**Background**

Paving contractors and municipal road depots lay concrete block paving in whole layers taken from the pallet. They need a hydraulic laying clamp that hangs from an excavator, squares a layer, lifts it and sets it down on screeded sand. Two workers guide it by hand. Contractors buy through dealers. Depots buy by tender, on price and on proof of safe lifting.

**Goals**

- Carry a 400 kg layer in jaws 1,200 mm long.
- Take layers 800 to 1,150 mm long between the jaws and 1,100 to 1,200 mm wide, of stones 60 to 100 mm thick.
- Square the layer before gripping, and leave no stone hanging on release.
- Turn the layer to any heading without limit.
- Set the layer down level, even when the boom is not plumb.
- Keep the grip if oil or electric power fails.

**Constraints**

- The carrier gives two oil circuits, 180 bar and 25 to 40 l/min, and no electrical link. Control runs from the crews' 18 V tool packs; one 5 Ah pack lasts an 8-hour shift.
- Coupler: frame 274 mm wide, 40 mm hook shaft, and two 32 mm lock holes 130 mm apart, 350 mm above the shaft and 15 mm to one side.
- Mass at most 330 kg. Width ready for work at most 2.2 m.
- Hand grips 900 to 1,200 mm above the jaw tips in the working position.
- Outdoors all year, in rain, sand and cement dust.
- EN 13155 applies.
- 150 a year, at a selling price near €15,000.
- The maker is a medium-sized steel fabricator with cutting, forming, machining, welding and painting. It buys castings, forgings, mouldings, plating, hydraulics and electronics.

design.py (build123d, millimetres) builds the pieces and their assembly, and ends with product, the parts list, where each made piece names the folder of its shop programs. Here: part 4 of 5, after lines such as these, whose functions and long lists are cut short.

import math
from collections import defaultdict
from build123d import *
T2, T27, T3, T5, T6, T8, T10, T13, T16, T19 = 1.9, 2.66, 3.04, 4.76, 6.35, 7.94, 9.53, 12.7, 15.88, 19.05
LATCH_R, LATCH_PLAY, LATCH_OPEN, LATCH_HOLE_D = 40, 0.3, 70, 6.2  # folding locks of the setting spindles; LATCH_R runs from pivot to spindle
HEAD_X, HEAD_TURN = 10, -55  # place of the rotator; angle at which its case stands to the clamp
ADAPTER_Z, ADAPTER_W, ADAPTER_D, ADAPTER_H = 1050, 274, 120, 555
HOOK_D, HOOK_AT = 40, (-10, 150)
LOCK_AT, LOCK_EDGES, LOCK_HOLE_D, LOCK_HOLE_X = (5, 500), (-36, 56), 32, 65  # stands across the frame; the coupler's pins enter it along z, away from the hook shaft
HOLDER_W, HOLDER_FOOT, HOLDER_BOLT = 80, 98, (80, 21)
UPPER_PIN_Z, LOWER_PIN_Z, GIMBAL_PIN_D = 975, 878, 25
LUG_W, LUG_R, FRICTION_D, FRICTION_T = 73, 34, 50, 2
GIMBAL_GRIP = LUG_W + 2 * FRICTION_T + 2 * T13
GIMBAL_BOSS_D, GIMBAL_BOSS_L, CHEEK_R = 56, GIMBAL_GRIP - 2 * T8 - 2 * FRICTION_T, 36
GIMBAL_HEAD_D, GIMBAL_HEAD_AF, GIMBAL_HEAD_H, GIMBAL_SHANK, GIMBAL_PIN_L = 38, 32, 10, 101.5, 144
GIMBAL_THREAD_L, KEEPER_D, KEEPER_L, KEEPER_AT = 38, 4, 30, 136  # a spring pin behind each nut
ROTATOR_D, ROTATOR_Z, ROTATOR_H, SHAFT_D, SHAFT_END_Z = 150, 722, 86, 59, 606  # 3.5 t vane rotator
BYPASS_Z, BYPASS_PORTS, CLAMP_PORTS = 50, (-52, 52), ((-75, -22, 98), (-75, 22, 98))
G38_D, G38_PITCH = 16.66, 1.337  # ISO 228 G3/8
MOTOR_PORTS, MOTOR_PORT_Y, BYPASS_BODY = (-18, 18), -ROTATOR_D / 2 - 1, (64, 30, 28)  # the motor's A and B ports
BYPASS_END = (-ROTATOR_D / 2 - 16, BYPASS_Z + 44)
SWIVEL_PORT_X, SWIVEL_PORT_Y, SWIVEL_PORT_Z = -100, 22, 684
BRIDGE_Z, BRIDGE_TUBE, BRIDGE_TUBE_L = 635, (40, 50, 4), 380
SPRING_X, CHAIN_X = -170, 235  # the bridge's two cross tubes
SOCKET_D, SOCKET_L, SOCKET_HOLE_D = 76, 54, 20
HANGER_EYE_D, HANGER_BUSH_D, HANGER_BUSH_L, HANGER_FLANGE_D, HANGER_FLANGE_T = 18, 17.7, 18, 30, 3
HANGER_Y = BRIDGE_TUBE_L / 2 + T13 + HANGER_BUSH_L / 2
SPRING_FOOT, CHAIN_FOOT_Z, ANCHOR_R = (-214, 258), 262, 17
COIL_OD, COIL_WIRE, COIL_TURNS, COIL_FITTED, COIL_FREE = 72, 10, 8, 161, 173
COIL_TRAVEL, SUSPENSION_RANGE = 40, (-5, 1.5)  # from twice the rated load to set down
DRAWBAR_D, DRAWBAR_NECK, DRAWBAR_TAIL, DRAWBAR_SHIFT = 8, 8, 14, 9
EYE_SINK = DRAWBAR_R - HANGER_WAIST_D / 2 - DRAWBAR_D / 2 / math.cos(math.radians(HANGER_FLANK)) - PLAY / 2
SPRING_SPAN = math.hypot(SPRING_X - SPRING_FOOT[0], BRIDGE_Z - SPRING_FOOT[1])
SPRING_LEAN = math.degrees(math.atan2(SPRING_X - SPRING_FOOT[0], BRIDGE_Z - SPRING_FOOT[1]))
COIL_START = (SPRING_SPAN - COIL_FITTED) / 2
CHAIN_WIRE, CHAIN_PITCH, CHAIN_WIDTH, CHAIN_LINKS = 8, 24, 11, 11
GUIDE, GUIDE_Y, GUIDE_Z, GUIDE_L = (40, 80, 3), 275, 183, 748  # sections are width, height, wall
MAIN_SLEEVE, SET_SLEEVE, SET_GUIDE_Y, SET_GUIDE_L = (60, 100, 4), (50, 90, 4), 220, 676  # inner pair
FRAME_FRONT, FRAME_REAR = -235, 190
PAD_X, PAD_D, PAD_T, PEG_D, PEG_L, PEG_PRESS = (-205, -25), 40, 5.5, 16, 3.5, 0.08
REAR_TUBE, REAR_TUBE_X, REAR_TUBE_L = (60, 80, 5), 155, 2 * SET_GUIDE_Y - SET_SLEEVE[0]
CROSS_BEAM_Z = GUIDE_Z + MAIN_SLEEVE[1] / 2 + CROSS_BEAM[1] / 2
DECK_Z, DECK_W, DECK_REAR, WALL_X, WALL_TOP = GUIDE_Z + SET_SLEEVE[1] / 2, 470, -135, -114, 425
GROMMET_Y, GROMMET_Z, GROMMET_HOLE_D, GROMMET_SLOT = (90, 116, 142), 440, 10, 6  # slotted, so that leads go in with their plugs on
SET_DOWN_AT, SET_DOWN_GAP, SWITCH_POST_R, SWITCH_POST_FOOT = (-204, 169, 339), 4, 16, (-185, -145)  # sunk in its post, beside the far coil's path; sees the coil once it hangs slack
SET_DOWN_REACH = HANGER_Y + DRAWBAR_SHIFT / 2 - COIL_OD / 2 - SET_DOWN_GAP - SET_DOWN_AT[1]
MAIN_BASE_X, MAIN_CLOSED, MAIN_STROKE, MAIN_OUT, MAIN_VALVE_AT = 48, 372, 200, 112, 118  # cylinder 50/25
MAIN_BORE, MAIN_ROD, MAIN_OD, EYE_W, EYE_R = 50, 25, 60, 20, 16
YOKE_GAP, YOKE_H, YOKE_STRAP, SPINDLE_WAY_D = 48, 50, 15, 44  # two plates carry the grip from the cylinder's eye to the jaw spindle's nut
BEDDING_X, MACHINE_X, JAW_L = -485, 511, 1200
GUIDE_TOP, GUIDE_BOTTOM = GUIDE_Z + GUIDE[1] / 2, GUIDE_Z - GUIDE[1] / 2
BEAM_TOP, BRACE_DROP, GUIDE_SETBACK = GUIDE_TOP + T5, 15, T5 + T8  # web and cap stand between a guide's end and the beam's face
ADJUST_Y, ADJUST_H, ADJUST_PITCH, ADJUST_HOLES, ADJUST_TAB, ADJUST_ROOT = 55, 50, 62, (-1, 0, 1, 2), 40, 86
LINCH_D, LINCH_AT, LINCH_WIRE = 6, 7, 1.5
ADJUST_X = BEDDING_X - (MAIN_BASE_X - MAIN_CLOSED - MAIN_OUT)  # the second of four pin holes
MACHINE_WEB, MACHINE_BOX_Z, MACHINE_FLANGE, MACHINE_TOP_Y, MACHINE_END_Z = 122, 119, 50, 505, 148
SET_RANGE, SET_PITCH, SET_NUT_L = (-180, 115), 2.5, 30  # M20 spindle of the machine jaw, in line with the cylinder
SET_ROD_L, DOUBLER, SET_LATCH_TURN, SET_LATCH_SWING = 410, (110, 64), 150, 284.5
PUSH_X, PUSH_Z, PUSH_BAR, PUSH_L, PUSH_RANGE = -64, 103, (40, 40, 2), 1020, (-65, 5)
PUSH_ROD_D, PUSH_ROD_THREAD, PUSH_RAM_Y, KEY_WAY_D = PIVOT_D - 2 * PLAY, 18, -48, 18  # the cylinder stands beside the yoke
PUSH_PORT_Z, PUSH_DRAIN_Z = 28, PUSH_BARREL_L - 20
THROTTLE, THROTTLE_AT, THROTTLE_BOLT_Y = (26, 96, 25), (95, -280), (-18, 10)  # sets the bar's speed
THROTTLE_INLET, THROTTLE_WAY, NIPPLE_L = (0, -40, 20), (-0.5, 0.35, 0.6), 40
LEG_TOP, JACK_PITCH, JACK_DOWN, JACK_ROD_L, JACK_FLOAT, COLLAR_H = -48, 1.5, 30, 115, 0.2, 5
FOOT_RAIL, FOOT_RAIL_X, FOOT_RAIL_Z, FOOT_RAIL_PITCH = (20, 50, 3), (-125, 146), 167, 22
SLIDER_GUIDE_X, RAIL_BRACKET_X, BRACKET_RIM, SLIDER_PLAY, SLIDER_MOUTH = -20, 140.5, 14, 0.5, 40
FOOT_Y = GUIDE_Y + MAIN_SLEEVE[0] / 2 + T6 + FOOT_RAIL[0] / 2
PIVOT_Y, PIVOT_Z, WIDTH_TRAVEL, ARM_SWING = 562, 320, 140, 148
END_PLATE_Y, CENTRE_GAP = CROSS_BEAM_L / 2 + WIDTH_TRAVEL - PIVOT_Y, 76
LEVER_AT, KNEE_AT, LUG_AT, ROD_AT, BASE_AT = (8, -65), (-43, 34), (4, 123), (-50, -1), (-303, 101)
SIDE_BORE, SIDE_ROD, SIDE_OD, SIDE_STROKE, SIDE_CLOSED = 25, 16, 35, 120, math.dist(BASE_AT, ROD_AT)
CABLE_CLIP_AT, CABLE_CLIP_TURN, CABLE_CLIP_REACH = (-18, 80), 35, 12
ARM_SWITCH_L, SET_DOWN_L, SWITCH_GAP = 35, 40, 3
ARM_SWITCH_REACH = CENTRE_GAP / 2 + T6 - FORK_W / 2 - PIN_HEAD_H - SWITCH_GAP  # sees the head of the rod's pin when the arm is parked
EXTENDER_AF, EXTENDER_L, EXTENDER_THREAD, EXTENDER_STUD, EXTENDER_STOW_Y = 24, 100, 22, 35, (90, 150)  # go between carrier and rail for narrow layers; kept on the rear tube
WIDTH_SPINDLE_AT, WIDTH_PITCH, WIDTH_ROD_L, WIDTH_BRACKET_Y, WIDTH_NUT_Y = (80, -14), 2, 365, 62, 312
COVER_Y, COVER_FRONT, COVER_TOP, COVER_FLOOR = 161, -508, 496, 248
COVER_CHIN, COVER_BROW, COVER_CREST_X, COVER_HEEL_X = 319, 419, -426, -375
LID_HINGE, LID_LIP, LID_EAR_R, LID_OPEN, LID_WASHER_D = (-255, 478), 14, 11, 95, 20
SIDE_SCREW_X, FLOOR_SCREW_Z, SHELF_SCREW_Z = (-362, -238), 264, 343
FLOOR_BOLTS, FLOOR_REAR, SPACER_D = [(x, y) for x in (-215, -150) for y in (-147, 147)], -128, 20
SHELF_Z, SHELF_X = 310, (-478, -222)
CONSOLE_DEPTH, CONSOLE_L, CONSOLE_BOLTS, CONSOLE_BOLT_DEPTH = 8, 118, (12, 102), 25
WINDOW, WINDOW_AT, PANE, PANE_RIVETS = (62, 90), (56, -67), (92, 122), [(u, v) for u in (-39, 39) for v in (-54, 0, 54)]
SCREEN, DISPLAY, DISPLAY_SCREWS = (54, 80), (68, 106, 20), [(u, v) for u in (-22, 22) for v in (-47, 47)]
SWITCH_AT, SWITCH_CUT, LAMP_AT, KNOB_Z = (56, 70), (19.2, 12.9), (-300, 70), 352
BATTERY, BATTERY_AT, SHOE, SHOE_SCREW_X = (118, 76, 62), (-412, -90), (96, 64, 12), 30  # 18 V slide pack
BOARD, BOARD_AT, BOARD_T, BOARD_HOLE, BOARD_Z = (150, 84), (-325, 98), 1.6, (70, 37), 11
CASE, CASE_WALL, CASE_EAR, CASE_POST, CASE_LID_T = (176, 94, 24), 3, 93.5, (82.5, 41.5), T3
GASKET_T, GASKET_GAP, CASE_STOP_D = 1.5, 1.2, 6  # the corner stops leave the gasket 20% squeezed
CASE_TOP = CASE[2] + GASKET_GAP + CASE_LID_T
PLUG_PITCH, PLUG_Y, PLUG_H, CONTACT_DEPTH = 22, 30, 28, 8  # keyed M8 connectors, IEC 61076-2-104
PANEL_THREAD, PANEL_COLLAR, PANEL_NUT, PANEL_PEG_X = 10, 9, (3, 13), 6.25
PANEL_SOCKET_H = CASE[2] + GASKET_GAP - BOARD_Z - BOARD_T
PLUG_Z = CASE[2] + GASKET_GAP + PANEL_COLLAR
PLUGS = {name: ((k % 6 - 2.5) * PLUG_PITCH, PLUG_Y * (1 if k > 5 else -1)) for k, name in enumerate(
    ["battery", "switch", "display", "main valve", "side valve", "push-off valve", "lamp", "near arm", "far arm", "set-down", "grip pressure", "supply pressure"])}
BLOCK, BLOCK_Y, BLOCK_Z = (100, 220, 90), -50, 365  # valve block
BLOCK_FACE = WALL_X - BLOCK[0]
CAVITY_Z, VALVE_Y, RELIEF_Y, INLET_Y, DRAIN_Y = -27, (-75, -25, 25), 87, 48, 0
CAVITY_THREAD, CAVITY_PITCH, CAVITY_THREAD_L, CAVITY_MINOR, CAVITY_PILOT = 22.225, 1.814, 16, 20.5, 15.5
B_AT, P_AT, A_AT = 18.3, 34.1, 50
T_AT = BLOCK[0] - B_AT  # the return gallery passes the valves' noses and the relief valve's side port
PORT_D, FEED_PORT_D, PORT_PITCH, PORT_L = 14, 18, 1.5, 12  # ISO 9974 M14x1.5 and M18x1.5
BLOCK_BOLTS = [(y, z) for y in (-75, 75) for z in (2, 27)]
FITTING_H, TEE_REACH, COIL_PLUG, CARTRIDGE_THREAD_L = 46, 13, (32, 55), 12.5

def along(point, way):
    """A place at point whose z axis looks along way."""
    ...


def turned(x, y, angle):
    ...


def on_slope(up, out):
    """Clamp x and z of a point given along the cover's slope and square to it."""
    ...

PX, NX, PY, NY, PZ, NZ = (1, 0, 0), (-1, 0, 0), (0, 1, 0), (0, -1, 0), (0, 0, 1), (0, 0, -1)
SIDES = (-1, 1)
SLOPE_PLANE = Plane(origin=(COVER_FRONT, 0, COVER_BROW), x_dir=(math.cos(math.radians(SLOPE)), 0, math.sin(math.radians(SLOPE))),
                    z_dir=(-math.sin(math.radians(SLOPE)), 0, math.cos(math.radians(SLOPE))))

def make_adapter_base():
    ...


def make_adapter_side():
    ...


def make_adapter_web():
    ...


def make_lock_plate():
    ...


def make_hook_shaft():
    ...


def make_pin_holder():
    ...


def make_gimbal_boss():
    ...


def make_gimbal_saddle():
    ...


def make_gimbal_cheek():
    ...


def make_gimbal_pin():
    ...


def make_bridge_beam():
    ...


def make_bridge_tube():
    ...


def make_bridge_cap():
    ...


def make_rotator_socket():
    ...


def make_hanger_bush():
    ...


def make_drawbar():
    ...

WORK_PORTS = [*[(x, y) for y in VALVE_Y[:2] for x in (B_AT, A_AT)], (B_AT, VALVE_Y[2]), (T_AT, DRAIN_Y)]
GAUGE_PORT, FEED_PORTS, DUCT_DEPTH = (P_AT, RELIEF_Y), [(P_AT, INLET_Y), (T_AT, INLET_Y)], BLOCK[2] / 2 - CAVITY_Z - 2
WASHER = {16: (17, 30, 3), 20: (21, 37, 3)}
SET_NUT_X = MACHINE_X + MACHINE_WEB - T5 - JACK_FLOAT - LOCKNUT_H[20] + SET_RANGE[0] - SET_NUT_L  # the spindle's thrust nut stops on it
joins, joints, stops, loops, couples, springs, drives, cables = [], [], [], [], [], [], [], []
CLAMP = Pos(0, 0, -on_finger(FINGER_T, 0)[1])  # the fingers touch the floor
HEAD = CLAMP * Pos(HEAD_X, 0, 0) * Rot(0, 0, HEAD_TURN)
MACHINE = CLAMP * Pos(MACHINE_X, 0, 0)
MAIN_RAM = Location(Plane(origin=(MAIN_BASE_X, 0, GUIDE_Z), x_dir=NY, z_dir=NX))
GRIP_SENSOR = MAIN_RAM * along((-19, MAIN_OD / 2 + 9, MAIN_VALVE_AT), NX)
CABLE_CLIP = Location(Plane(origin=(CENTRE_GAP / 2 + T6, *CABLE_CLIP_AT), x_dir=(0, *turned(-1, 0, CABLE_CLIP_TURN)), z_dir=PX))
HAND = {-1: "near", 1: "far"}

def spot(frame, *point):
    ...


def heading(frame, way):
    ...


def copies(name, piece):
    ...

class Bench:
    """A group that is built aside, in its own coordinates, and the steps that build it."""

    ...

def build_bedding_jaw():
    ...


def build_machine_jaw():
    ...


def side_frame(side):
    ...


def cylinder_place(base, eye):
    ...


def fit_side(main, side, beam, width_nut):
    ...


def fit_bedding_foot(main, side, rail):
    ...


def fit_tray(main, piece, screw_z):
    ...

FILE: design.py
def fit_cover(main):
    main.put("Grommet", [along((WALL_X, y, GROMMET_Z), PX) for y in GROMMET_Y], travel=20)
    floor, _ = fit_tray(main, "Cover floor", FLOOR_SCREW_Z)
    main.put("Floor spacer", [Pos(x, y, DECK_Z + T5) for x, y in FLOOR_BOLTS])
    main.take(floor, PZ)
    main.put("Bolt M8x35", [Pos(x, y, COVER_FLOOR + T2) for x, y in FLOOR_BOLTS])
    main.put("Locknut M8", [along((x, y, DECK_Z), NZ) for x, y in FLOOR_BOLTS], travel=20)
    side_screws = lambda side, z: main.put("Bolt M6x12", [along((x, side * (COVER_Y + T3), z), (0, side, 0)) for x in SIDE_SCREW_X], travel=20)
    sides = []
    for side in SIDES:
        sides.append(main.put("Cover side", Pos(0, side * (COVER_Y + T3 / 2), 0), PZ, travel=300))
        side_screws(side, FLOOR_SCREW_Z)

    shelf, tray = fit_tray(main, "Cover shelf", SHELF_SCREW_Z)
    top = SHELF_Z + T2
    shelf.put("Clinch nut M4", [along((BOARD_AT[0] + k * CASE_EAR, BOARD_AT[1], SHELF_Z), NZ) for k in SIDES], to=tray, join="press")
    shoe = shelf.put("Battery shoe", Pos(*BATTERY_AT, top))
    shelf.put("Screw M4x10", [along((BATTERY_AT[0] + k * SHOE_SCREW_X, BATTERY_AT[1], SHELF_Z), NZ) for k in SIDES])
    case = shelf.aside("controller", at=Pos(*BOARD_AT, top))
    case.put("Controller case")
    board = case.aside("board", at=Pos(0, 0, BOARD_Z))
    board.put("Panel socket", [Pos(x, y, BOARD_T) for x, y in PLUGS.values()], to=board.put("Control board"), join="solder")
    case.take(board, PZ, 50)
    case.put("Tapping screw", [Pos(x * BOARD_HOLE[0], y * BOARD_HOLE[1], BOARD_Z + BOARD_T) for x in SIDES for y in SIDES])
    case.put("Case gasket", Pos(0, 0, CASE[2]))
    case.put("Controller lid", Pos(0, 0, CASE[2] + GASKET_GAP))
    case.put("Long tapping screw", [Pos(x * CASE_POST[0], y * CASE_POST[1], CASE_TOP) for x in SIDES for y in SIDES])
    case.put("Socket nut", [Pos(x, y, CASE_TOP) for x, y in PLUGS.values()], travel=15)
    case.put("Lead plug", [Pos(x, y, PLUG_Z) for x, y in PLUGS.values()], travel=15)
    shelf.take(case, PZ)
    shelf.put("Screw M4x10", [Pos(BOARD_AT[0] + k * CASE_EAR, BOARD_AT[1], top + CASE_WALL) for k in SIDES])
    main.take(shelf, PZ, 250)
    for side in SIDES:
        side_screws(side, SHELF_SCREW_Z)

    block = main.aside("valve block", at=Pos(BLOCK_FACE, BLOCK_Y, BLOCK_Z))
    manifold = block.put("Valve block")
    for piece, y in zip(("Solenoid valve", "Solenoid valve", "Seat valve"), VALVE_Y):
        block.put(piece, Pos(0, y, CAVITY_Z) * Rot(0, -90, 0))
    block.put("Port plug", [along((x, side * BLOCK[1] / 2, CAVITY_Z), (0, side, 0)) for x, side in ((P_AT, -1), (T_AT, -1))])
    block.put("Port plug", along((T_AT, BLOCK[1] / 2, CAVITY_Z), PY))
    block.put("Pressure transducer", along((P_AT, BLOCK[1] / 2, CAVITY_Z), PY))
    for piece, (x, y) in zip(("Inlet fitting", "Return fitting"), FEED_PORTS):
        block.put(piece, Pos(x, y, BLOCK[2] / 2))
    for x, y in WORK_PORTS:
        block.put({VALVE_Y[0]: "Orifice fitting", VALVE_Y[1]: "Orifice tee"}.get(y, "Hose fitting"), Pos(x, y, BLOCK[2] / 2))
    block.put("Pressure gauge", Pos(*GAUGE_PORT, BLOCK[2] / 2))
    main.take(block, PZ, 250)
    main.put("Bolt M8x16", [along((WALL_X + T5, BLOCK_Y + y, BLOCK_Z + z), PX) for y, z in BLOCK_BOLTS], to=manifold, join="glue", travel=25)  # threadlocked
    main.put("Relief valve", along((WALL_X, BLOCK_Y + RELIEF_Y, BLOCK_Z + CAVITY_Z), PX), travel=45)
    main.put("Set-down switch", along(SET_DOWN_AT, NY), travel=15)

    slope = Location(SLOPE_PLANE)
    console = main.aside("console", at=slope * Pos(0, 0, -CONSOLE_DEPTH))
    panel = console.put("Console")
    console.put("Display", Pos(*WINDOW_AT, 0), NZ)
    console.put("Screw M4x10", [Pos(WINDOW_AT[0] + u, WINDOW_AT[1] + v, 0) for u, v in DISPLAY_SCREWS])
    console.put("Main switch", Pos(*SWITCH_AT, 0), to=panel, join="snap")
    main.take(console, heading(slope, PZ))
    for side in SIDES:
        for up in CONSOLE_BOLTS:
            x, z = on_slope(up, -CONSOLE_BOLT_DEPTH)
            main.bolt("Button screw M10x20", (x, side * (COVER_Y + T3), z), (0, side, 0), "Locknut M10", T3 + T2)
            main.by_way_of((0, -20 * side, 0), (0, 0, COVER_BROW - 27 - z), (-250, 0, 0))
    main.put("Battery", Pos(*BATTERY_AT, top + SHOE[2]), NX, shoe, "snap", travel=180)

    lid = main.aside("lid", "lid")
    sheet = lid.put("Lid")
    pane = lid.put("Window pane", slope * Pos(*WINDOW_AT, 0), heading(slope, NZ))
    lid.put("Rivet", [slope * Pos(WINDOW_AT[0] + u, WINDOW_AT[1] + v, T2) for u, v in PANE_RIVETS], to=[sheet, pane], join="stake")
    lid.put("Lid knob", along((COVER_FRONT - T2, 0, KNOB_Z), NX))
    lid.bolt("Bolt M6x12", (COVER_FRONT, 0, KNOB_Z), PX)
    lid.put("Status lamp", Pos(*LAMP_AT, COVER_TOP + T2))
    lid.put("Lamp nut", along((*LAMP_AT, COVER_TOP), NZ))
    main.take(lid, (-1, 0, 1))
    for side in SIDES:
        washer = main.put("Hinge washer", along((LID_HINGE[0], side * (COVER_Y + T3), LID_HINGE[1]), (0, side, 0)), NZ, travel=25)
        main.bolt("Bolt M6x16", (LID_HINGE[0], side * (COVER_Y + T3 + FRICTION_T + T2), LID_HINGE[1]), (0, side, 0), "Locknut M6", T3 + FRICTION_T + T2)
    main.joint("lid", "hinge", "frame", "lid", (LID_HINGE[0], 0, LID_HINGE[1]), PY, range=[0, LID_OPEN], holds_by=[washer, sheet])
    stops.append({"joint": "lid", "at": 0, "between": [sheet, sides[0]]})


def fit_hanger_bush(main, point, way, body, screw, sink=None, **fixing):
    """A flanged bush through the eye at point, screwed on from way; sink leads from the bush's axis to that of an eye in its waist."""
    head = Vector(point) + Vector(way) * (HANGER_BUSH_L / 2 + HANGER_FLANGE_T)
    main.put("Hanger bush", along(head, -Vector(way)), way, body=body, travel=25)
    if sink:
        main.by_way_of(sink, Vector(way) * 25)
    main.bolt(screw, head, way, body=body, **fixing)

def fit_suspension(main):
    lean = Pos(SPRING_FOOT[0], 0, SPRING_FOOT[1]) * Rot(0, SPRING_LEAN, 0)
    sink = Vector(heading(lean, PZ)) * EYE_SINK
    for side in SIDES:
        strut = main.aside(f"{HAND[side]} spring", "spring foot", Pos(0, side * (HANGER_Y + DRAWBAR_SHIFT / 2), 0) * lean)
        coil = strut.put("Suspension spring", Pos(0, 0, COIL_START))
        strut.put("Drawbar", Pos(0, side * DRAWBAR_SHIFT / 2, EYE_SINK), PZ, travel=300)
        strut.put("Drawbar", Pos(0, -side * DRAWBAR_SHIFT / 2, SPRING_SPAN - EYE_SINK) * Rot(0, 180, 0), NZ, body="spring head", travel=300)
        springs.append({"copy": coil, "from": ["spring head", spot(strut.frame, 0, 0, COIL_START)], "to": ["spring foot", spot(strut.frame, 0, 0, COIL_START + COIL_FITTED)]})
        main.take(strut, PZ, 400)
        fit_hanger_bush(main, (SPRING_FOOT[0], side * (HANGER_Y + DRAWBAR_SHIFT), SPRING_FOOT[1]), (0, side, 0), "frame", "Bolt M10x45", sink, nut="Locknut M10", grip=HANGER_FLANGE_T + HANGER_BUSH_L + T10)
        main.by_way_of((0, -17 * side, 0), (-320, 0, 0))
        main.put("Chain", Pos(CHAIN_X, side * HANGER_Y, CHAIN_FOOT_Z))
        main.put("Washer M16", along((CHAIN_X, side * (HANGER_Y - CHAIN_WIRE / 2), CHAIN_FOOT_Z), (0, -side, 0)))
        main.bolt("Bolt M16x45", (CHAIN_X, side * (HANGER_Y - CHAIN_WIRE / 2 - WASHER[16][2]), CHAIN_FOOT_Z), (0, -side, 0), "Locknut M16", WASHER[16][2] + CHAIN_WIRE + T10)
    bridge, caps = main.aside("bridge", "bridge", Pos(0, 0, BRIDGE_Z)), {}
    socket = bridge.put("Rotator socket", Pos(HEAD_X, 0, -SOCKET_L / 2))
    beams = [bridge.put("Bridge beam", Pos(0, side * (SOCKET_D + T8) / 2, 0), (0, side, 0), socket) for side in SIDES]
    for x in (SPRING_X, CHAIN_X):
        tube = bridge.put("Bridge tube", Pos(x, 0, 0), (math.copysign(1, x), 0, 0), beams)
        for side in SIDES:
            caps[x, side] = bridge.put("Bridge cap", Pos(x, side * (BRIDGE_TUBE_L + T13) / 2, 0), (0, side, 0), tube)
    main.take(bridge, PZ)
    for x in (SPRING_X, CHAIN_X):
        for side in SIDES:
            fit_hanger_bush(main, (x, side * HANGER_Y, BRIDGE_Z), (0, side, 0), "bridge", "Bolt M10x35", -sink if x == SPRING_X else None, into=caps[x, side])
    # The chains also go slack and let the clamp sway
    # Once the clamp stands, the bridge can sink about 70 more before anything meets; the boom must not press down.
    main.joint("suspension", "hinge", "bridge", "frame", (CHAIN_X, 0, BRIDGE_Z), PY, range=list(SUSPENSION_RANGE), holds_by="load")
    main.joint("spring swing", "hinge", "frame", "spring foot", (SPRING_FOOT[0], 0, SPRING_FOOT[1]), PY)
    main.joint("spring stretch", "slide", "spring foot", "spring head", (SPRING_X, 0, BRIDGE_Z), heading(lean, PZ), range=[COIL_FITTED - COIL_FREE, COIL_TRAVEL], holds_by="load")
    main.loop(["spring head", "bridge"], (SPRING_X, 0, BRIDGE_Z), PY)


def fit_gimbal_pin(bench, z, axis, across, body):
    """Friction washers, pin, the nut that sets the swing brake, and the spring pin that keeps the nut on."""
    washers = [bench.put("Friction washer", along(Vector(0, 0, z) + Vector(axis) * (side * inner), Vector(axis) * side), across, body=body)
               for side in SIDES for inner in [LUG_W / 2 if z == LOWER_PIN_Z else GIMBAL_BOSS_L / 2]]
    at = Location(Plane(origin=Vector(0, 0, z) - Vector(axis) * GIMBAL_GRIP / 2, x_dir=across, z_dir=axis))
    pin = bench.put("Gimbal pin", at, -Vector(axis), body=body, travel=GIMBAL_PIN_L + 5)
    for k in range(2):
        bench.put("Washer M20", at * Pos(0, 0, GIMBAL_GRIP + k * WASHER[20][2]), body=body)
    bench.put("Locknut M20", at * Pos(0, 0, GIMBAL_GRIP + 2 * WASHER[20][2]), body=body)
    bench.put("Keeper pin", at * along((-KEEPER_L / 2, 0, KEEPER_AT), PX), to=pin, join="press", body=body, travel=KEEPER_L + 5)
    return washers[0]


def fit_rotator(main):
    head = Bench("head", "rotator case", HEAD)
    head.steps = main.steps
    unit = head.unit(PZ, ("Rotator case", Pos(0, 0, ROTATOR_Z)), ("Rotator shaft", Rot(0, 0, -HEAD_TURN), "bridge"))
    main.bolt("Bolt M20x120", (HEAD_X, -SOCKET_D / 2 - T8, BRIDGE_Z), NY, "Locknut M20", SOCKET_D + 2 * T8, "bridge")
    head.put("Bypass block", Pos(0, MOTOR_PORT_Y, ROTATOR_Z + BYPASS_Z), NY)
    head.put("Banjo bolt", [along((x, MOTOR_PORT_Y - BYPASS_BODY[1], ROTATOR_Z + BYPASS_Z), NY) for x in MOTOR_PORTS], travel=50)
    return head, unit


def fit_head(head, unit):
    link = head.aside("gimbal link", "gimbal link")
    boss = link.put("Gimbal boss", along((-GIMBAL_BOSS_L / 2, 0, UPPER_PIN_Z), PX))
    saddle = link.put("Gimbal saddle", Pos(0, 0, UPPER_PIN_Z - GIMBAL_BOSS_D / 2 - T13), NZ, boss)
    for side in SIDES:
        link.put("Gimbal cheek", Pos(0, side * (GIMBAL_GRIP - T13) / 2, LOWER_PIN_Z), NZ, saddle)
    head.take(link, PZ)
    lower = fit_gimbal_pin(head, LOWER_PIN_Z, PY, PX, "gimbal link")
    adapter = head.aside("adapter", "adapter", Pos(0, 0, ADAPTER_Z + T16))
    base = adapter.put("Adapter base", Pos(0, 0, -T16))
    sides = [adapter.put("Adapter side", Pos(side * (ADAPTER_W - T13) / 2, 0, 0), to=base) for side in SIDES]
    adapter.put("Adapter web", Pos(0, ADAPTER_D / 2 - 5, 0), PY, [base, *sides])
    adapter.put("Hook shaft", Pos(0, *HOOK_AT), PX, sides, travel=ADAPTER_W + 10)
    adapter.put("Lock plate", Pos(0, *LOCK_AT), PY, sides)
    for side in SIDES:
        adapter.put("Pin holder", Pos(0, 0, UPPER_PIN_Z - ADAPTER_Z - T16) * Rot(0, 0, 90 - 90 * side), NZ)
        for step in SIDES:
            adapter.bolt("Bolt M12x40", (side * HOLDER_BOLT[0], step * HOLDER_BOLT[1], -T16 - T8), NZ, "Locknut M12", T8 + T16)
    head.take(adapter, PZ)
    upper = fit_gimbal_pin(head, UPPER_PIN_Z, PX, PY, "adapter")
    head.joint("upper gimbal", "hinge", "adapter", "gimbal link", (0, 0, UPPER_PIN_Z), PX, range=[-35, 35], holds_by=[upper, boss])
    head.joint("lower gimbal", "hinge", "gimbal link", "rotator case", (0, 0, LOWER_PIN_Z), PY, range=[-35, 35], holds_by=[lower, unit[0]])
    head.joint("rotator", "hinge", "rotator case", "bridge", (0, 0, ROTATOR_Z), PZ)
    drives.append({"joint": "rotator", "by": unit, "rated": 650, "peak": 720, "speed": 120})  # at 180 and 200 bar
    return sides


def build_clamp():
    main = Bench("clamp", "frame")
    rear = main.put("Rear tube", Pos(REAR_TUBE_X, 0, GUIDE_Z))
    yoke = [main.put("Yoke plate", Pos(0, side * (YOKE_GAP + T8) / 2, GUIDE_Z), (0, side, 0), rear, travel=REAR_TUBE_L / 2) for side in SIDES]
    set_nut = main.put("Setting nut", along((SET_NUT_X, 0, GUIDE_Z), PX), to=yoke)
    inner, outer, rails, width_nuts = [], [], {}, {}
    for side in SIDES:
        out = (0, side, 0)
        inner.append(main.put("Setting sleeve", Pos(FRAME_FRONT, side * SET_GUIDE_Y, GUIDE_Z), out, rear))
        outer.append(main.put("Main sleeve", Pos(FRAME_FRONT, side * GUIDE_Y, GUIDE_Z), out, inner[-1]))
        rail_at = Pos(0, side * FOOT_Y, FOOT_RAIL_Z)
        for piece in ("Slider gusset", "Slider ledge"):
            main.put(piece, rail_at * Pos(SLIDER_GUIDE_X, 0, 0) * Rot(0, 0, 90 - 90 * side), out, outer[-1])
        bracket = main.put("Rail bracket", rail_at * Pos(RAIL_BRACKET_X, 0, 0) * Rot(0, 0, 90 - 90 * side), out, outer[-1])
        rails[side] = main.put("Foot rail", rail_at * Rot(90 - 90 * side, 0, 0), NX, bracket, travel=300)
        main.put("Chain anchor", Pos(CHAIN_X, side * (HANGER_Y + (CHAIN_WIRE + T10) / 2), CHAIN_FOOT_Z), to=inner[-1])
    beam = main.put("Cross beam", Pos(0, 0, CROSS_BEAM_Z), to=outer)
    deck = main.put("Deck", to=inner)
    main.put("Switch post", Pos(*SET_DOWN_AT), to=deck)
    for side in SIDES:
        width_nuts[side] = main.put("Width nut", CLAMP.inverse() * side_frame(side) * Pos(0, WIDTH_NUT_Y - PIVOT_Y, 0), (side, 0, 0), beam)
        main.put("Spring anchor", Pos(SPRING_FOOT[0], side * (HANGER_Y + DRAWBAR_SHIFT - (HANGER_BUSH_L + T10) / 2), SPRING_FOOT[1]), to=deck)
    for way, reach in ((PY, MAIN_SLEEVE[0]), (NY, MAIN_SLEEVE[0]), (PZ, MAIN_SLEEVE[1]), (NZ, MAIN_SLEEVE[1])):
        for side, sleeve in zip(SIDES, outer):
            main.put("Side pad" if way[1] else "Slide pad", [along(Vector(x, side * GUIDE_Y, GUIDE_Z) + Vector(way) * (reach / 2 - MAIN_SLEEVE[2]), way) for x in PAD_X], NX, sleeve, "press")
            main.by_way_of(Vector(way) * -5, (-260, 0, 0))

    unit = main.unit(NZ, ("Main barrel", MAIN_RAM), ("Main piston", MAIN_RAM * Pos(0, 0, MAIN_CLOSED + MAIN_OUT), "bedding jaw"))
    main.pin("Ram pin", (MAIN_BASE_X, 0, GUIDE_Z), NY, YOKE_GAP + 2 * T8)
    main.put("Pressure transducer", GRIP_SENSOR, travel=20)
    for y in (side * y for side in SIDES for y in EXTENDER_STOW_Y):
        extender = main.aside(f"extender {y}", at=along((REAR_TUBE_X - REAR_TUBE[0] / 2, y, GUIDE_Z), NX))
        extender.put("Extender stud", Pos(0, 0, EXTENDER_STUD / 2), NZ, extender.put("Rail extender"), "glue")  # threadlocked
        main.take(extender, NX, 30)
    jaw, rod, inner_stop = build_machine_jaw()
    main.take(jaw, PX, 300)
    outer_stop = main.put("Locknut M20", along((SET_NUT_X - SET_RANGE[1], 0, GUIDE_Z), NX), to=rod, join="glue", body="jaw spindle", travel=35)  # threadlocked
    for side in SIDES:
        fit_bedding_foot(main, side, rails[side])
    main.take(build_bedding_jaw(), NX, GUIDE_L)
    # The four pin holes, the spindle and the stroke give 580 to 1261 between the finger tips; changing the hole is not listed as a joint
    x, half = BEDDING_X - ADJUST_X, ADJUST_Y + T8 / 2
    main.put("Setting pin", Location(Plane(origin=(x, -half, GUIDE_Z), x_dir=PZ, z_dir=PY)), NY, body="bedding jaw", travel=2 * half + 25)
    linch = Pos(x, half + LINCH_AT, GUIDE_Z)
    main.unit(PZ, ("Linch pin", linch, "bedding jaw"), ("Linch bail", linch, "bedding jaw"), travel=30)
    fit_cover(main)
    fit_suspension(main)
    rotator = fit_rotator(main)
    for side in SIDES:
        fit_side(main, side, beam, width_nuts[side])
    mounted = fit_head(*rotator)

    main.joint("main clamp", "slide", "frame", "bedding jaw", (FRAME_FRONT, 0, GUIDE_Z), PX, range=[MAIN_OUT - MAIN_STROKE, MAIN_OUT])
    stops.extend({"joint": "main clamp", "at": end, "between": unit} for end in (MAIN_OUT - MAIN_STROKE, MAIN_OUT))
    drives.append({"joint": "main clamp", "by": unit, "rated": 19600, "peak": 22600, "speed": 150, "brake": True})  # rod side at 160 and 180 bar, against 20
    main.joint("machine jaw", "slide", "frame", "machine jaw", (FRAME_REAR, 0, GUIDE_Z), PX, range=list(SET_RANGE))
    main.joint("jaw spindle", "hinge", "machine jaw", "jaw spindle", (MACHINE_X + MACHINE_WEB, 0, GUIDE_Z), PX, range=[360 * end / SET_PITCH for end in SET_RANGE],
               after={"jaw spindle lock": LATCH_OPEN})
    couples.append({"follows": "machine jaw", "drive": "jaw spindle", "ratio": SET_PITCH / 360, "between": [set_nut, rod]})
    stops.extend([{"joint": "machine jaw", "at": SET_RANGE[0], "between": [inner_stop, set_nut]}, {"joint": "machine jaw", "at": SET_RANGE[1], "between": [outer_stop, set_nut]}])
    return main, mounted


def in_tree_order(loose):
    """The joints, each after the one that carries it."""
    reached, tree = {"adapter"}, []
    while len(tree) < len(loose):
        tree += [joint for joint in loose if joint["on"] in reached and joint["moves"] not in reached]
        reached |= {joint["moves"] for joint in tree}
    return tree


# ---- Hoses and wiring
BOOM_HOSE_D, FEED_HOSE_D, HOSE_D, WIRE_D = 18, 22, 13, 5
ARCH_AT, ARCH_R = (-205, 618), 78  # the bow of the feed hoses behind the cover
BOOM_HOSES = [  # port on the rotator, the way it looks, and the run to the carrier's coupling
    (CLAMP_PORTS[0], NX, [(-150, -30, 817), (-245, -65, 800), (-350, -110, 812), (-450, -150, 875), (-510, -170, 1040), (-500, -170, 1245), (-450, -150, 1475), (-435, -145, 1550)]),
    (CLAMP_PORTS[1], NX, [(-165, 5, 820), (-260, -35, 803), (-355, -80, 838), (-440, -118, 950), (-487, -140, 1135), (-488, -140, 1305), (-450, -122, 1495), (-430, -115, 1555)]),
    ((BYPASS_PORTS[0], *BYPASS_END), PZ, [(-72, -100, 950), (-140, -130, 1075), (-215, -180, 1215), (-263, -220, 1360), (-278, -225, 1480)]),
    ((BYPASS_PORTS[1], *BYPASS_END), PZ, [(25, -125, 930), (-15, -165, 1145), (-30, -173, 1310), (-55, -180, 1430), (-85, -192, 1510)])]
BLOCK_AT = CLAMP * Pos(BLOCK_FACE, BLOCK_Y, BLOCK_Z)
CONSOLE_AT = CLAMP * Location(SLOPE_PLANE) * Pos(0, 0, -CONSOLE_DEPTH)


def station(body, frame, point, way=None):
    return [body, spot(frame, *point), way and heading(frame, Vector(way).normalized())]


def via(*points, body="frame", frame=CLAMP):
    """Points on a line's way; three more numbers give its direction there."""
    return [station(body, frame, p[:3], p[3:] or None) for p in points]


def lay(d, *stations, finish="black rubber"):
    for before, here, after in zip(stations, stations[1:], stations[2:]):
        a, b, c = (Vector(*s[1]) for s in (before, here, after))
        here[2] = here[2] or [round(v, 4) for v in ((b - a).normalized() + (c - b).normalized()).normalized()]
    cables.append({"d": d, "finish": finish, "through": list(stations)})


def lay_boom_hoses(main):
    for (x, y, z), way, run in BOOM_HOSES:
        end = Vector(run[-1]) - Vector(run[-2])
        lay(BOOM_HOSE_D, station("rotator case", HEAD, (x, y, ROTATOR_Z + z), way), *via(*run[:-1], (*run[-1], *end), body="adapter", frame=HEAD))
        main.put("Hose coupling", CLAMP.inverse() * HEAD * along(run[-1], end), body="adapter")


def block_port(x, y):
    return station("frame", BLOCK_AT, (x, y, BLOCK[2] / 2 + FITTING_H), NZ)


def ram_port(body, ram, outer, side, valve_at=40):
    return station(body, ram, (side * 10, outer / 2 + 42, valve_at), PY)


def lay_clamp_hoses():
    for side, port, sweep, lean in ((-1, T_AT, 165, 40), (1, P_AT, 130, 35)):  # return and feed, each in a protective sleeve
        y, across = side * SWIVEL_PORT_Y, BLOCK_Y + INLET_Y
        arch = [(*turned(0, ARCH_R, sweep * k / 4), *turned(-1, 0, sweep * k / 4), k / 4) for k in range(5)]
        dx, dz = turned(ARCH_R, 0, lean)
        lay(FEED_HOSE_D, station("bridge", CLAMP, (HEAD_X + SWIVEL_PORT_X, y, SWIVEL_PORT_Z), NX),
            *via(*[(ARCH_AT[0] + x, y + 6 * share, ARCH_AT[1] + z, u, 0, w) for x, z, u, w, share in arch], body="bridge"),
            *via((BLOCK_FACE + port - ARCH_R + dx, across - 0.5 + 5.5 * side, BLOCK_Z + BLOCK[2] / 2 + FITTING_H + dz, dz, -15 * side, -dx)), block_port(port, INLET_Y))
    for k, port in enumerate((A_AT, B_AT)):
        side, x, top = 2 * k - 1, BLOCK_FACE + port, 518 + 18 * k
        lay(HOSE_D, ram_port("frame", CLAMP * MAIN_RAM, MAIN_OD, side, MAIN_VALVE_AT),
            *via((-66, -side * 10 - 8, 340, 0.1, -0.2, 1), (-48 + 4 * k, -52 - 30 * k, top - 70), (x + 62 + 16 * k, -122, top, -1, -0.1, 0)), block_port(port, VALVE_Y[0]))
        for hand in SIDES:
            y = BLOCK_Y + VALVE_Y[1] + hand * TEE_REACH
            lay(HOSE_D, ram_port(f"{HAND[hand]} barrel", side_frame(hand) * cylinder_place(BASE_AT, ROD_AT), SIDE_OD, -hand * side),
                *via((side * 10, hand * (316 - 2 * k), 530 + 12 * k, 0, -0.55 * hand, 0.83), (side * 12 - 8, hand * 245, 560 + 20 * k, -0.2, -hand, 0.05), body=f"{HAND[hand]} carriage"),
                *via((x + 70, y + hand * 28, 560 + 20 * k, -1, -0.6 * hand, -0.2)), block_port(port, VALVE_Y[1] + hand * TEE_REACH))
    barrel, throttle = MACHINE * Pos(PUSH_X, PUSH_RAM_Y, GUIDE_TOP + T8), MACHINE * Pos(*THROTTLE_AT, BEAM_TOP)
    lay(HOSE_D, station("machine jaw", throttle, Vector(THROTTLE_INLET) + Vector(THROTTLE_WAY).normalized() * NIPPLE_L, THROTTLE_WAY),
        *via((490, -235, 375), (380, -135, 500), (290, 40, 540), (160, 105, 520), (30, 10, 520), (BLOCK_FACE + B_AT + 78, -28, 536, *NX)), block_port(B_AT, VALVE_Y[2]))
    lay(HOSE_D, station("machine jaw", throttle, (0, THROTTLE[1] / 2 + 22, THROTTLE[2] / 2), PY), *via((596, -118, 252), body="machine jaw"),
        station("machine jaw", barrel, (NIPPLE_L, 0, PUSH_PORT_Z), NX))
    lay(HOSE_D, station("machine jaw", barrel, (-NIPPLE_L, 0, PUSH_DRAIN_Z), NX),
        *via((310, -10, 410), (190, 85, 490), (40, -15, 495), (BLOCK_FACE + T_AT + 58, BLOCK_Y + DRAIN_Y, 514, *NX)), block_port(T_AT, DRAIN_Y))


def plug(name, *run):
    """From a plug on the controller, along a run."""
    x, y, z = BOARD_AT[0] + PLUGS[name][0], BOARD_AT[1] + PLUGS[name][1], SHELF_Z + T2
    lay(WIRE_D, *via((x, y, z + PLUG_Z - CONTACT_DEPTH, *PZ), (x, y, z + PLUG_Z + PLUG_H, *PZ)), *run, finish="dark grey rubber")


def lay_wiring():
    contact = BATTERY_AT[0] + BATTERY[0] / 2 + 10
    plug("battery", *via((-378, 40, 402), (-362, -15, 408), (-350, -68, 398)), station("frame", CLAMP, (contact - 4, BATTERY_AT[1], SHELF_Z + T2 + SHOE[2] + 20), NZ))
    plug("switch", *via((-380, 70, 412), (-420, 70, 412)), station("frame", CONSOLE_AT, (*SWITCH_AT, -17.1), PZ))
    plug("display", *via((-350, 40, 418), (-400, -40, 408)), station("frame", CONSOLE_AT, (*WINDOW_AT, -T2 - DISPLAY[2]), PZ))
    for k, name in enumerate(("main valve", "side valve", "push-off valve")):
        top = 432 - 12 * k
        plug(name, *via((BOARD_AT[0] + PLUGS[name][0], 35, top), (BLOCK_FACE - COIL_PLUG[1] - 6 + 6 * k, BLOCK_Y + VALVE_Y[k] + 35, top - 5)),
             station("frame", BLOCK_AT, (-COIL_PLUG[1], VALVE_Y[k], CAVITY_Z + COIL_PLUG[0]), NZ))
    plug("lamp", *via((-385, 122, 415), (-395, 85, 445), (-360, 55, 435), (-315, 62, 440)), station("lid", CLAMP, (*LAMP_AT, COVER_TOP + T2 - 16), PZ))
    for hand in SIDES:
        k, end = (hand + 1) // 2, CENTRE_GAP / 2 + T6 + ARM_SWITCH_L - ARM_SWITCH_REACH
        body, frame, y = f"{HAND[hand]} carriage", side_frame(hand), GROMMET_Y[2 * k]
        plug(f"{HAND[hand]} arm", *via((-290, y + 14 * (1 - k), 445 - 10 * k), (WALL_X - 12, y, GROMMET_Z, *PX), (WALL_X + T5 + 6, y, GROMMET_Z, *PX), (-25 + 85 * k, 20 + 130 * k, 400)),
             *via((66, -330, 120), (62, -150, 136), body=body, frame=frame), *[station(body, frame * CABLE_CLIP, (CABLE_CLIP_REACH, reach, 5.1), PY) for reach in (-8, 8)],
             *via((end + 2, -10, 42), (end + 28, -26, 22), (end + 22, -46, 3), (end, *ROD_AT, *NX), body=body, frame=frame))
    x, y, z = SET_DOWN_AT
    plug("set-down", *via((-290, 112, 412), (-245, 100, 392), (-220, 100, 356), (x - 2, 114, z + 1), (x, y + SET_DOWN_REACH - SET_DOWN_L, z, *PY)))
    y = GROMMET_Y[1]
    plug("grip pressure", *via((-262, 122, 420), (WALL_X - 12, y, GROMMET_Z, *PX), (WALL_X + T5 + 6, y, GROMMET_Z, *PX), (-72, y, 405, *NZ), (-70, y - 8, 255, *NZ)),
         station("frame", CLAMP * GRIP_SENSOR, (0, 0, 49), NZ))
    plug("supply pressure", *via((-245, 138, 400), (BLOCK_FACE + P_AT - 8, 140, 385), (BLOCK_FACE + P_AT + 2, 136, 357)), station("frame", BLOCK_AT, (P_AT, BLOCK[1] / 2 + 49, CAVITY_Z), NY))


S355, S235, C45, FREE_CUTTING, SPRING = "structural steel S355", "mild steel S235", "steel C45", "free-cutting steel 11SMnPb30", "spring steel"
ZINC, BLACKENED, BLACK, GREY, BLUE, WHITE = "zinc steel", "blackened steel", "black paint", "#b9bcc6 paint", "#0f55cf paint", "white plastic"


def thread(male, d, pitch, start, end):
    return {"male": male, "d": d, "pitch": pitch, "from": list(start), "to": list(end)}


def made(folder, material, finish, **words):
    return {"folder": folder, "material": material, "finish": finish, **words}


def unit(name, finish, material, grams, *threads, **words):
    return {"bought": name, "finish": finish, "material": material, "grams": grams, **({"threads": list(threads)} if threads else {}), **words}


CARTRIDGE = thread(True, CAVITY_THREAD, CAVITY_PITCH, (0, 0, 0), (0, 0, -CARTRIDGE_THREAD_L))
PIECES = {
    "Adapter base": made("adapter_base", S355, BLACK),
    "Adapter side": made("adapter_side", S355, BLACK),
    "Adapter web": made("adapter_web", S355, BLACK),
    "Lock plate": made("lock_plate", S355, BLACK),
    "Hook shaft": made("hook_shaft", S355, BLACK),
    "Pin holder": made("pin_holder", S355, ZINC),
    "Gimbal boss": made("gimbal_boss", S355, ZINC),
    "Gimbal saddle": made("gimbal_saddle", S355, ZINC),
    "Gimbal cheek": made("gimbal_cheek", S355, ZINC),
    "Gimbal pin": made("gimbal_pin", C45, ZINC, threads=[thread(True, 20, 2.5, (0, 0, GIMBAL_PIN_L), (0, 0, GIMBAL_PIN_L - GIMBAL_THREAD_L))]),
    "Bridge beam": made("bridge_beam", S355, ZINC),
    "Bridge tube": made("bridge_tube", S355, ZINC),
    "Bridge cap": made("bridge_cap", S355, ZINC),
    "Rotator socket": made("rotator_socket", S355, ZINC),
    "Hanger bush": made("hanger_bush", C45, ZINC),
    "Drawbar": made("drawbar", "alloy steel 42CrMo4", BLACK),
    "Suspension spring": made("suspension_spring", SPRING, BLACK),
    "Spring anchor": made("spring_anchor", S355, ZINC),
    "Chain anchor": made("chain_anchor", S355, ZINC),
    "Main sleeve": made("main_sleeve", S355, ZINC),
    "Setting sleeve": made("setting_sleeve", S355, ZINC),
    "Slide pad": made("slide_pad", "PA6", WHITE),
    "Side pad": made("side_pad", "PA6", WHITE),
    "Rear tube": made("rear_tube", S355, ZINC),
    "Yoke plate": made("yoke_plate", S355, ZINC),
    "Setting nut": made("setting_nut", S355, ZINC, threads=[thread(False, 20, SET_PITCH, (0, 0, 0), (0, 0, SET_NUT_L))]),
    "Cross beam": made("cross_beam", S355, ZINC),
    "Width nut": made("width_nut", S355, ZINC, threads=[thread(False, 16, WIDTH_PITCH, (WIDTH_SPINDLE_AT[0], 0, WIDTH_SPINDLE_AT[1]), (WIDTH_SPINDLE_AT[0], T19, WIDTH_SPINDLE_AT[1]))]),
    "Deck": made("deck", S355, ZINC),
    "Switch post": made("switch_post", S355, ZINC),
    "Foot rail": made("foot_rail", S355, ZINC),
    "Rail bracket": made("rail_bracket", S355, ZINC),
    "Slider gusset": made("slider_gusset", S355, ZINC),
    "Slider ledge": made("slider_ledge", S355, ZINC),
    "Finger": made("finger", SPRING, BLACKENED),
    "Bedding finger bar": made("bedding_finger_bar", S355, ZINC),
    "Machine finger bar": made("machine_finger_bar", S355, ZINC),
    "Bedding beam": made("bedding_beam", S355, ZINC),
    "Machine beam": made("machine_beam", S355, ZINC),
    "Bedding guide": made("bedding_guide", S355, ZINC),
    "Machine guide": made("machine_guide", S355, ZINC),
    "Guide cap": made("guide_cap", S355, ZINC),
    "Guide stool": made("guide_stool", S355, ZINC),
    "Adjusting bar": made("adjusting_bar", S355, ZINC),
    "Jaw rib": made("jaw_rib", S355, ZINC),
    "Rib boss": made("rib_boss", S355, ZINC),
    "Rib pin": made("rib_pin", C45, ZINC),
    "Spindle doubler": made("spindle_doubler", S355, ZINC),
    "Web rib": made("web_rib", S355, ZINC),
    "Jaw latch": made("jaw_latch", S355, ZINC),
    "Width latch": made("width_latch", S355, ZINC),
    "Push-off bridge": made("push_off_bridge", S355, ZINC),
    "Push-off bar": made("push_off_bar", S355, ZINC),
    "Lifting pad": made("lifting_pad", S355, ZINC),
    "Push-off end": made("push_off_end", S355, ZINC),
    "Push-off rod": made("push_off_rod", S355, ZINC),
    "Push-off spring": made("push_off_spring", SPRING, BLACK),
    "Knob boss": made("knob_boss", S355, ZINC),
    "Foot tube": made("foot_tube", S355, ZINC),
    "Foot cap": made("foot_cap", S355, ZINC),
    "Foot leg": made("foot_leg", S355, ZINC),
    "Foot nut": made("foot_nut", S355, ZINC, threads=[thread(False, 10, JACK_PITCH, (0, 0, 0), (0, 0, -T13))]),
    "Foot disc": made("foot_disc", S355, ZINC),
    "Spindle head": made("spindle_head", FREE_CUTTING, ZINC),
    "Crank head": made("crank_head", FREE_CUTTING, ZINC),
    "Lock stirrup": made("lock_stirrup", S235, ZINC),
    "Foot slider": made("foot_slider", S355, ZINC),
    "Plunger boss": made("plunger_boss", S355, ZINC),
    "Foot cheek": made("foot_cheek", S355, ZINC),
    "Slider cheek": made("slider_cheek", S355, ZINC),
    "Foot link": made("foot_link", S355, ZINC),
    "Steady pad": made("steady_pad", "PA6", "light grey plastic"),
    "Roller plate": made("roller_plate", S355, ZINC),
    "Roller arm": made("roller_arm", S355, ZINC),
    "Roller strut": made("roller_strut", S355, ZINC),
    "Post tube": made("post_tube", S355, ZINC),
    "Dog boss": made("dog_boss", S355, ZINC),
    "Post cap": made("post_cap", S355, ZINC),
    "Post leg": made("post_leg", S355, ZINC),
    "Post nut": made("post_nut", S355, ZINC, threads=[thread(False, 10, JACK_PITCH, (0, 0, 0), (0, 0, -T13))]),
    "Wheel": made("wheel", "PA6", WHITE),
    "Axle sleeve": made("axle_sleeve", S355, ZINC),
    "Crank fork": made("crank_fork", S235, ZINC),
    "Crank": made("crank", S355, ZINC),
    "Slide tube": made("slide_tube", S355, ZINC),
    "End plate": made("end_plate", S355, ZINC),
    "Centre plate": made("centre_plate", S355, ZINC),
    "Top tube": made("top_tube", S355, ZINC),
    "Hanger": made("hanger", S355, ZINC),
    "Pivot boss": made("pivot_boss", S355, ZINC),
    "Lever hub": made("lever_hub", S355, ZINC),
    "Buffer seat": made("buffer_seat", S355, ZINC),
    "Width bracket": made("width_bracket", S355, ZINC),
    "Lever plate": made("lever_plate", S355, ZINC),
    "Link": made("link", S355, ZINC),
    "Fork pin": made("fork_pin", C45, ZINC),
    "Base pin": made("base_pin", C45, ZINC),
    "Ram pin": made("ram_pin", C45, ZINC),
    "Setting pin": made("setting_pin", C45, ZINC),
    "Arm pin": made("arm_pin", S355, ZINC),
    "Lever pin": made("lever_pin", S355, ZINC),
    "Pin flag": made("pin_flag", S355, ZINC),
    "Arm plate": made("arm_plate", S355, ZINC),
    "Arm tube": made("arm_tube", S355, ZINC),
    "Arm lug": made("arm_lug", S355, ZINC),
    "Arm tie": made("arm_tie", S355, ZINC),
    "Arm pad": made("arm_pad", S355, ZINC),
    "Arm seat": made("arm_seat", S355, ZINC),
    "Rail holder": made("rail_holder", S355, ZINC),
    "Rail carrier": made("rail_carrier", S355, ZINC),
    "Side rail": made("side_rail", S355, ZINC),
    "Rail nut": made("rail_nut", S355, ZINC),
    "Rail extender": made("rail_extender", FREE_CUTTING, ZINC),
    "Spigot": made("spigot", S355, ZINC),
    "Handle post": made("handle_post", S235, GREY),
    "Handle bar": made("handle_bar", S235, GREY),
    "Handle socket": made("handle_socket", S235, GREY),
    "Socket spigot": made("socket_spigot", S235, GREY),
    "Handle panel": made("handle_panel", S235, GREY),
    "Handle loop": made("handle_loop", S235, ZINC),
    "Cover side": made("cover_side", S235, BLUE),
    "Cover floor": made("cover_floor", S235, ZINC),
    "Cover shelf": made("cover_shelf", S235, ZINC),
    "Console": made("console", S235, ZINC),
    "Lid": made("lid", S235, BLUE),
    "Window pane": made("window_pane", "PC", "clear"),
    "Floor spacer": made("floor_spacer", FREE_CUTTING, ZINC),
    "Controller case": made("controller_case", "PA12", "dark grey plastic"),
    "Case gasket": made("case_gasket", "rubber EPDM", "black rubber"),
    "Controller lid": made("controller_lid", "aluminium 6061-T6", "aluminium"),
    "Control board": made("control_board", "FR4", "green plastic"),
    "Valve block": made("valve_block", "aluminium 6061-T6", "aluminium"),
    "Bolt M5x8": {"bought": "ISO4017 M5x8"},
    "Bolt M5x10": {"bought": "ISO4017 M5x10"},
    "Bolt M6x12": {"bought": "ISO4017 M6x12"},
    "Bolt M6x16": {"bought": "ISO4017 M6x16"},
    "Bolt M6x25": {"bought": "ISO4017 M6x25"},
    "Bolt M6x30": {"bought": "ISO4017 M6x30"},
    "Bolt M6x40": {"bought": "ISO4017 M6x40"},
    "Bolt M8x16": {"bought": "ISO4017 M8x16"},
    "Bolt M8x35": {"bought": "ISO4017 M8x35"},
    "Bolt M8x55": {"bought": "ISO4017 M8x55"},
    "Bolt M10x16": {"bought": "ISO4017 M10x16"},
    "Bolt M10x30": {"bought": "ISO4017 M10x30"},
    "Bolt M10x35": {"bought": "ISO4017 M10x35"},
    "Bolt M10x45": {"bought": "ISO4017 M10x45"},
    "Bolt M12x30": {"bought": "ISO4017 M12x30"},
    "Bolt M12x40": {"bought": "ISO4017 M12x40"},
    "Bolt M16x40": {"bought": "ISO4017 M16x40"},
    "Bolt M16x45": {"bought": "ISO4017 M16x45"},
    "Bolt M16x110": {"bought": "ISO4017 M16x110"},
    "Bolt M16x120": {"bought": "ISO4017 M16x120"},
    "Bolt M20x120": {"bought": "ISO4017 M20x120"},
    "Cap screw M8x20": {"bought": "ISO4762 M8x20"},
    "Cap screw M10x20": {"bought": "ISO4762 M10x20"},
    "Button screw M10x20": {"bought": "ISO7380 M10x20", "finish": ZINC},
    "Screw M4x10": {"bought": "ISO7045 M4x10"},
    "Tapping screw": {"bought": "TAPPING 2.9x9.5"},
    "Long tapping screw": {"bought": "TAPPING 2.9x13"},
    "Locknut M6": {"bought": "ISO7040 M6"},
    "Locknut M8": {"bought": "ISO7040 M8"},
    "Locknut M10": {"bought": "ISO7040 M10"},
    "Locknut M12": {"bought": "ISO7040 M12"},
    "Locknut M16": {"bought": "ISO7040 M16"},
    "Locknut M20": {"bought": "ISO7040 M20"},
    "Nut M16": {"bought": "ISO4032 M16"},
    "Washer M16": {"bought": "ISO7089 M16"},
    "Nut M20": {"bought": "ISO4032 M20"},
    "Washer M20": {"bought": "ISO7089 M20"},
    "Set screw M5x6": {"bought": "ISO4026 M5x6"},
    "Thin nut M10": {"bought": "ISO4035 M10"},
    "Clinch nut M6": {"bought": "CLINCH M6"},
    "Clinch nut M4": {"bought": "CLINCH M4"},
    "Rivet": {"bought": "RIVET 4x3.9"},
    "Pin clip": {"bought": "DIN6799 12"},
    "Lock pin": {"bought": "ISO2338 5x45"},
    "Jack spindle": {"bought": f"ROD M10x{JACK_ROD_L}"},
    "Width spindle": {"bought": f"ROD M16x{WIDTH_ROD_L}"},
    "Jaw spindle": {"bought": f"ROD M20x{SET_ROD_L}"},
    "Extender stud": {"bought": f"ROD M10x{EXTENDER_STUD}"},
    "Main switch": {"bought": "SWITCH rocker"},
    "Large washer M16": unit("washer ISO 7093 M16", ZINC, "steel", 41),
    "Keeper pin": unit("spring pin ISO 8752 4x30", BLACKENED, SPRING, 1.8),
    "Disc spring stack": unit("disc spring washers 28x10.2x1, stack of three", ZINC, SPRING, 12.6),
    "Friction washer": unit("friction washer 25x50x2", "dark grey plastic", "phenolic laminate", 4),
    "Hinge washer": unit("nylon washer 6.4x20x2", WHITE, "PA6", 0.6),
    "Lock washer M10": unit("wedge-locking washer pair DIN 25201 M10", ZINC, "steel", 2.5),
    "Grommet": unit("slit rubber grommet 5.5 for a 10 hole in 5 plate", "black rubber", "rubber EPDM", 1),
    "Cable clip": unit("P-clip DIN 3016 for 5 cable, rubber lined", ZINC, "steel", 5),
    "Linch pin": unit("linch pin 6 with bail", ZINC, "steel", 12),
    "Linch bail": unit("linch pin 6 with bail", ZINC, SPRING, 0.8, flexible=True),
    "Pivot bush": unit("plain bush ISO 3547 20x23x20, PTFE lined", "bronze", "phosphor bronze", 15),
    "Link bush": unit("plain bush ISO 3547 16x18x15, PTFE lined", "bronze", "phosphor bronze", 6),
    "Post pin": unit("tube clip 8 for 34 tube", ZINC, "steel", 24),
    "Post bail": unit("tube clip 8 for 34 tube", ZINC, SPRING, 3.5, flexible=True),
    "Socket pin": unit("tube clip 8 for 42 tube", ZINC, "steel", 24),
    "Socket bail": unit("tube clip 8 for 42 tube", ZINC, SPRING, 4, flexible=True),
    "Hose coupling": unit("flat-face quick coupling ISO 16028, size 10", ZINC, "steel", 150),
    "Chain": unit("chain leg EN 818-2, 8 mm grade 80, with forged eyes and M12 turnbuckle with locknuts, 1 t", ZINC, "steel", 670),
    "Rotator case": unit("hydraulic vane rotator motor 3.5 t, 900 Nm, endless, two passages", BLACK, "steel", 11000, *[thread(False, G38_D, G38_PITCH, (x, MOTOR_PORT_Y, BYPASS_Z), (x, MOTOR_PORT_Y + 15, BYPASS_Z)) for x in MOTOR_PORTS]),
    "Rotator shaft": unit("hydraulic vane rotator motor 3.5 t, 900 Nm, endless, two passages", BLACK, "steel", 6000),
    "Bypass block": unit("throttle and bypass valve for two G3/8 banjo bolts, 250 bar", ZINC, "steel", 620),
    "Banjo bolt": unit("banjo bolt G3/8 with bonded seals", ZINC, "steel", 70, thread(True, G38_D, G38_PITCH, (0, 0, -BYPASS_BODY[1] + 4), (0, 0, -BYPASS_BODY[1] - 12))),

    "Main barrel": unit("hydraulic cylinder 50/25-200, 250 bar, with pilot-operated check valve", BLACK, "steel", 3600, thread(False, 14, 1.5, (-19, MAIN_OD / 2 + 9, MAIN_VALVE_AT), (PORT_L - 18, MAIN_OD / 2 + 9, MAIN_VALVE_AT))),
    "Main piston": unit("hydraulic cylinder 50/25-200, 250 bar, with pilot-operated check valve", "chrome", "steel", 2050),
    "Side barrel": unit("hydraulic cylinder 25/16-120, 250 bar, with pilot-operated check valve", BLACK, "steel", 1500),
    "Side piston": unit("hydraulic cylinder 25/16-120, 250 bar, with pilot-operated check valve", "chrome", "steel", 520),
    "Push-off barrel": unit("hydraulic cylinder 25/16-70, 250 bar, front flange", BLACK, "steel", 950),
    "Push-off piston": unit("hydraulic cylinder 25/16-70, 250 bar, front flange", "chrome", "steel", 350, thread(False, 10, 1.5, (0, 0, 0), (0, 0, 22))),
    "Solenoid valve": unit("4/3 solenoid valve, size 10 cartridge, A and B to tank in the centre, 250 bar, two coils 18 V 16 W", "black plastic", "steel", 600, CARTRIDGE),
    "Seat valve": unit("3/3 solenoid seat valve, size 10 cartridge, leak-free, 250 bar, two coils 18 V 16 W", "black plastic", "steel", 600, CARTRIDGE),
    "Throttle valve": unit("needle throttle valve with knob, 250 bar", ZINC, "steel", 480),
    "Relief valve": unit("pressure relief valve, size 10 cartridge, 180 bar, 60 l/min", ZINC, "steel", 150, CARTRIDGE),
    "Inlet fitting": unit("hose fitting M18x1.5 with ferrule and 100 micron strainer", ZINC, "steel", 95, thread(True, 18, 1.5, (0, 0, 0), (0, 0, -10))),
    "Return fitting": unit("hose fitting M18x1.5 with ferrule and check valve", ZINC, "steel", 95, thread(True, 18, 1.5, (0, 0, 0), (0, 0, -10))),
    "Hose fitting": unit("hose fitting M14x1.5 with ferrule", ZINC, "steel", 55, thread(True, 14, 1.5, (0, 0, 0), (0, 0, -10))),
    "Orifice fitting": unit("hose fitting M14x1.5 with ferrule and 2.0 orifice", ZINC, "steel", 55, thread(True, 14, 1.5, (0, 0, 0), (0, 0, -10))),
    "Orifice tee": unit("hose tee M14x1.5 with ferrules and 1.0 orifice", ZINC, "steel", 110, thread(True, 14, 1.5, (0, 0, 0), (0, 0, -10))),
    "Port plug": unit("screw plug ISO 9974-4 M14x1.5 with captive NBR seal", BLACKENED, "steel", 18, thread(True, 14, 1.5, (0, 0, 0), (0, 0, -10))),
    "Pressure transducer": unit("pressure sensor 250 bar, 5 V, 0.5 to 4.5 V out", "stainless steel", "stainless steel 304", 70, thread(True, 14, 1.5, (0, 0, 0), (0, 0, -10))),
    "Pressure gauge": unit("pressure gauge 50, 250 bar", "stainless steel", "stainless steel 304", 150, thread(True, 14, 1.5, (0, 0, 0), (0, 0, -10))),
    "Arm switch": unit("inductive proximity sensor M12x1 x 35, range 4, 10 to 30 V, NPN", "nickel", "brass", 22, thread(True, 12, 1, (0, 0, 0), (0, 0, -15))),
    "Set-down switch": unit("inductive proximity sensor M18x1 x 40, flush, range 12, 10 to 30 V, NPN", "nickel", "brass", 45, thread(True, 18, 1, (0, 0, 0), (0, 0, -T8))),
    "Rubber buffer": unit("rubber buffer 40x25 with M8 stud", "black rubber", "rubber NR", 55, thread(True, 8, 1.25, (0, 0, 0), (0, 0, -8))),
    "Plunger case": unit("spring indexing plunger M16, pin 10", BLACKENED, "steel", 50, thread(True, 16, 2, (0, 0, 0), (0, 0, -16))),
    "Plunger pin": unit("spring indexing plunger M16, pin 10", BLACKENED, "steel", 60),
    "Star knob": unit("star knob screw M10x26", ZINC, "steel", 70, thread(True, 10, 1.5, (0, 0, 26), (0, 0, 0))),
    "Lid knob": unit("cylindrical knob 26x38 M6", "black plastic", "PA6", 25, thread(False, 6, 1, (0, 0, 0), (0, 0, 14))),
    "Display": unit("colour display module 3.5 inch, 5 V 1 W, serial", "#4a4660 plastic", "PC-ABS", 120, *[thread(False, 4, 0.7, (u, v, -T2), (u, v, -T2 - 10)) for u, v in DISPLAY_SCREWS]),
    "Lamp nut": unit("locknut DIN 46320 M16x1.5", "dark grey plastic", "PA6", 2, thread(False, 16, 1.5, (0, 0, 0), (0, 0, 5))),
    "Lead plug": unit("M8 plug moulded on its lead, 4 poles, IP67", "black plastic", "TPU", 5, thread(True, 8, 1, (0, 0, 0), (0, 0, -6))),
    "Socket nut": unit("panel nut M10x1 with seal", "nickel", "brass", 1.6, thread(False, PANEL_THREAD, 1, (0, 0, 0), (0, 0, PANEL_NUT[0]))),
    "Panel socket": unit("M8 panel socket for a board, 4 poles, 4 A a pole, IP67", "nickel", "brass", 8, thread(True, PANEL_THREAD, 1, (0, 0, PANEL_SOCKET_H + PANEL_COLLAR), (0, 0, PANEL_SOCKET_H)),
                         thread(False, 8, 1, (0, 0, PANEL_SOCKET_H + PANEL_COLLAR), (0, 0, PANEL_SOCKET_H + PANEL_COLLAR - CONTACT_DEPTH))),
    "Status lamp": unit("LED signal lamp M16x1.5, 18 V 0.4 W", "#19b878 plastic", "PC", 15, thread(True, 16, 1.5, (0, 0, 0), (0, 0, -16))),
    "Battery shoe": unit("adapter plate for 18 V slide packs", "black plastic", "PA6-GF30", 110, *[thread(False, 4, 0.7, (k * SHOE_SCREW_X, 0, 0), (k * SHOE_SCREW_X, 0, 10)) for k in SIDES]),
    "Battery": unit("Li-ion battery pack 18 V 5 Ah with protection circuit and thermistor", "dark grey plastic", "PC-ABS", 640),
}

if __name__ == "__main__":
    clamp, adapter_sides = build_clamp()
    lay_boom_hoses(clamp)
    lay_clamp_hoses()
    lay_wiring()
    assembly = Compound(children=[
        *copies("Adapter base", make_adapter_base()),  # Adapter base
        *copies("Adapter side", make_adapter_side()),  # Adapter side
        *copies("Adapter web", make_adapter_web()),  # Adapter web
        *copies("Lock plate", make_lock_plate()),  # Lock plate
        *copies("Hook shaft", make_hook_shaft()),  # Hook shaft
        *copies("Pin holder", make_pin_holder()),  # Pin holder
        *copies("Gimbal boss", make_gimbal_boss()),  # Gimbal boss
        *copies("Gimbal saddle", make_gimbal_saddle()),  # Gimbal saddle
        *copies("Gimbal cheek", make_gimbal_cheek()),  # Gimbal cheek
        *copies("Gimbal pin", make_gimbal_pin()),  # Gimbal pin
        *copies("Bridge beam", make_bridge_beam()),  # Bridge beam
        *copies("Bridge tube", make_bridge_tube()),  # Bridge tube
        *copies("Bridge cap", make_bridge_cap()),  # Bridge cap
        *copies("Rotator socket", make_rotator_socket()),  # Rotator socket
        *copies("Hanger bush", make_hanger_bush()),  # Hanger bush
        *copies("Drawbar", make_drawbar()),  # Drawbar
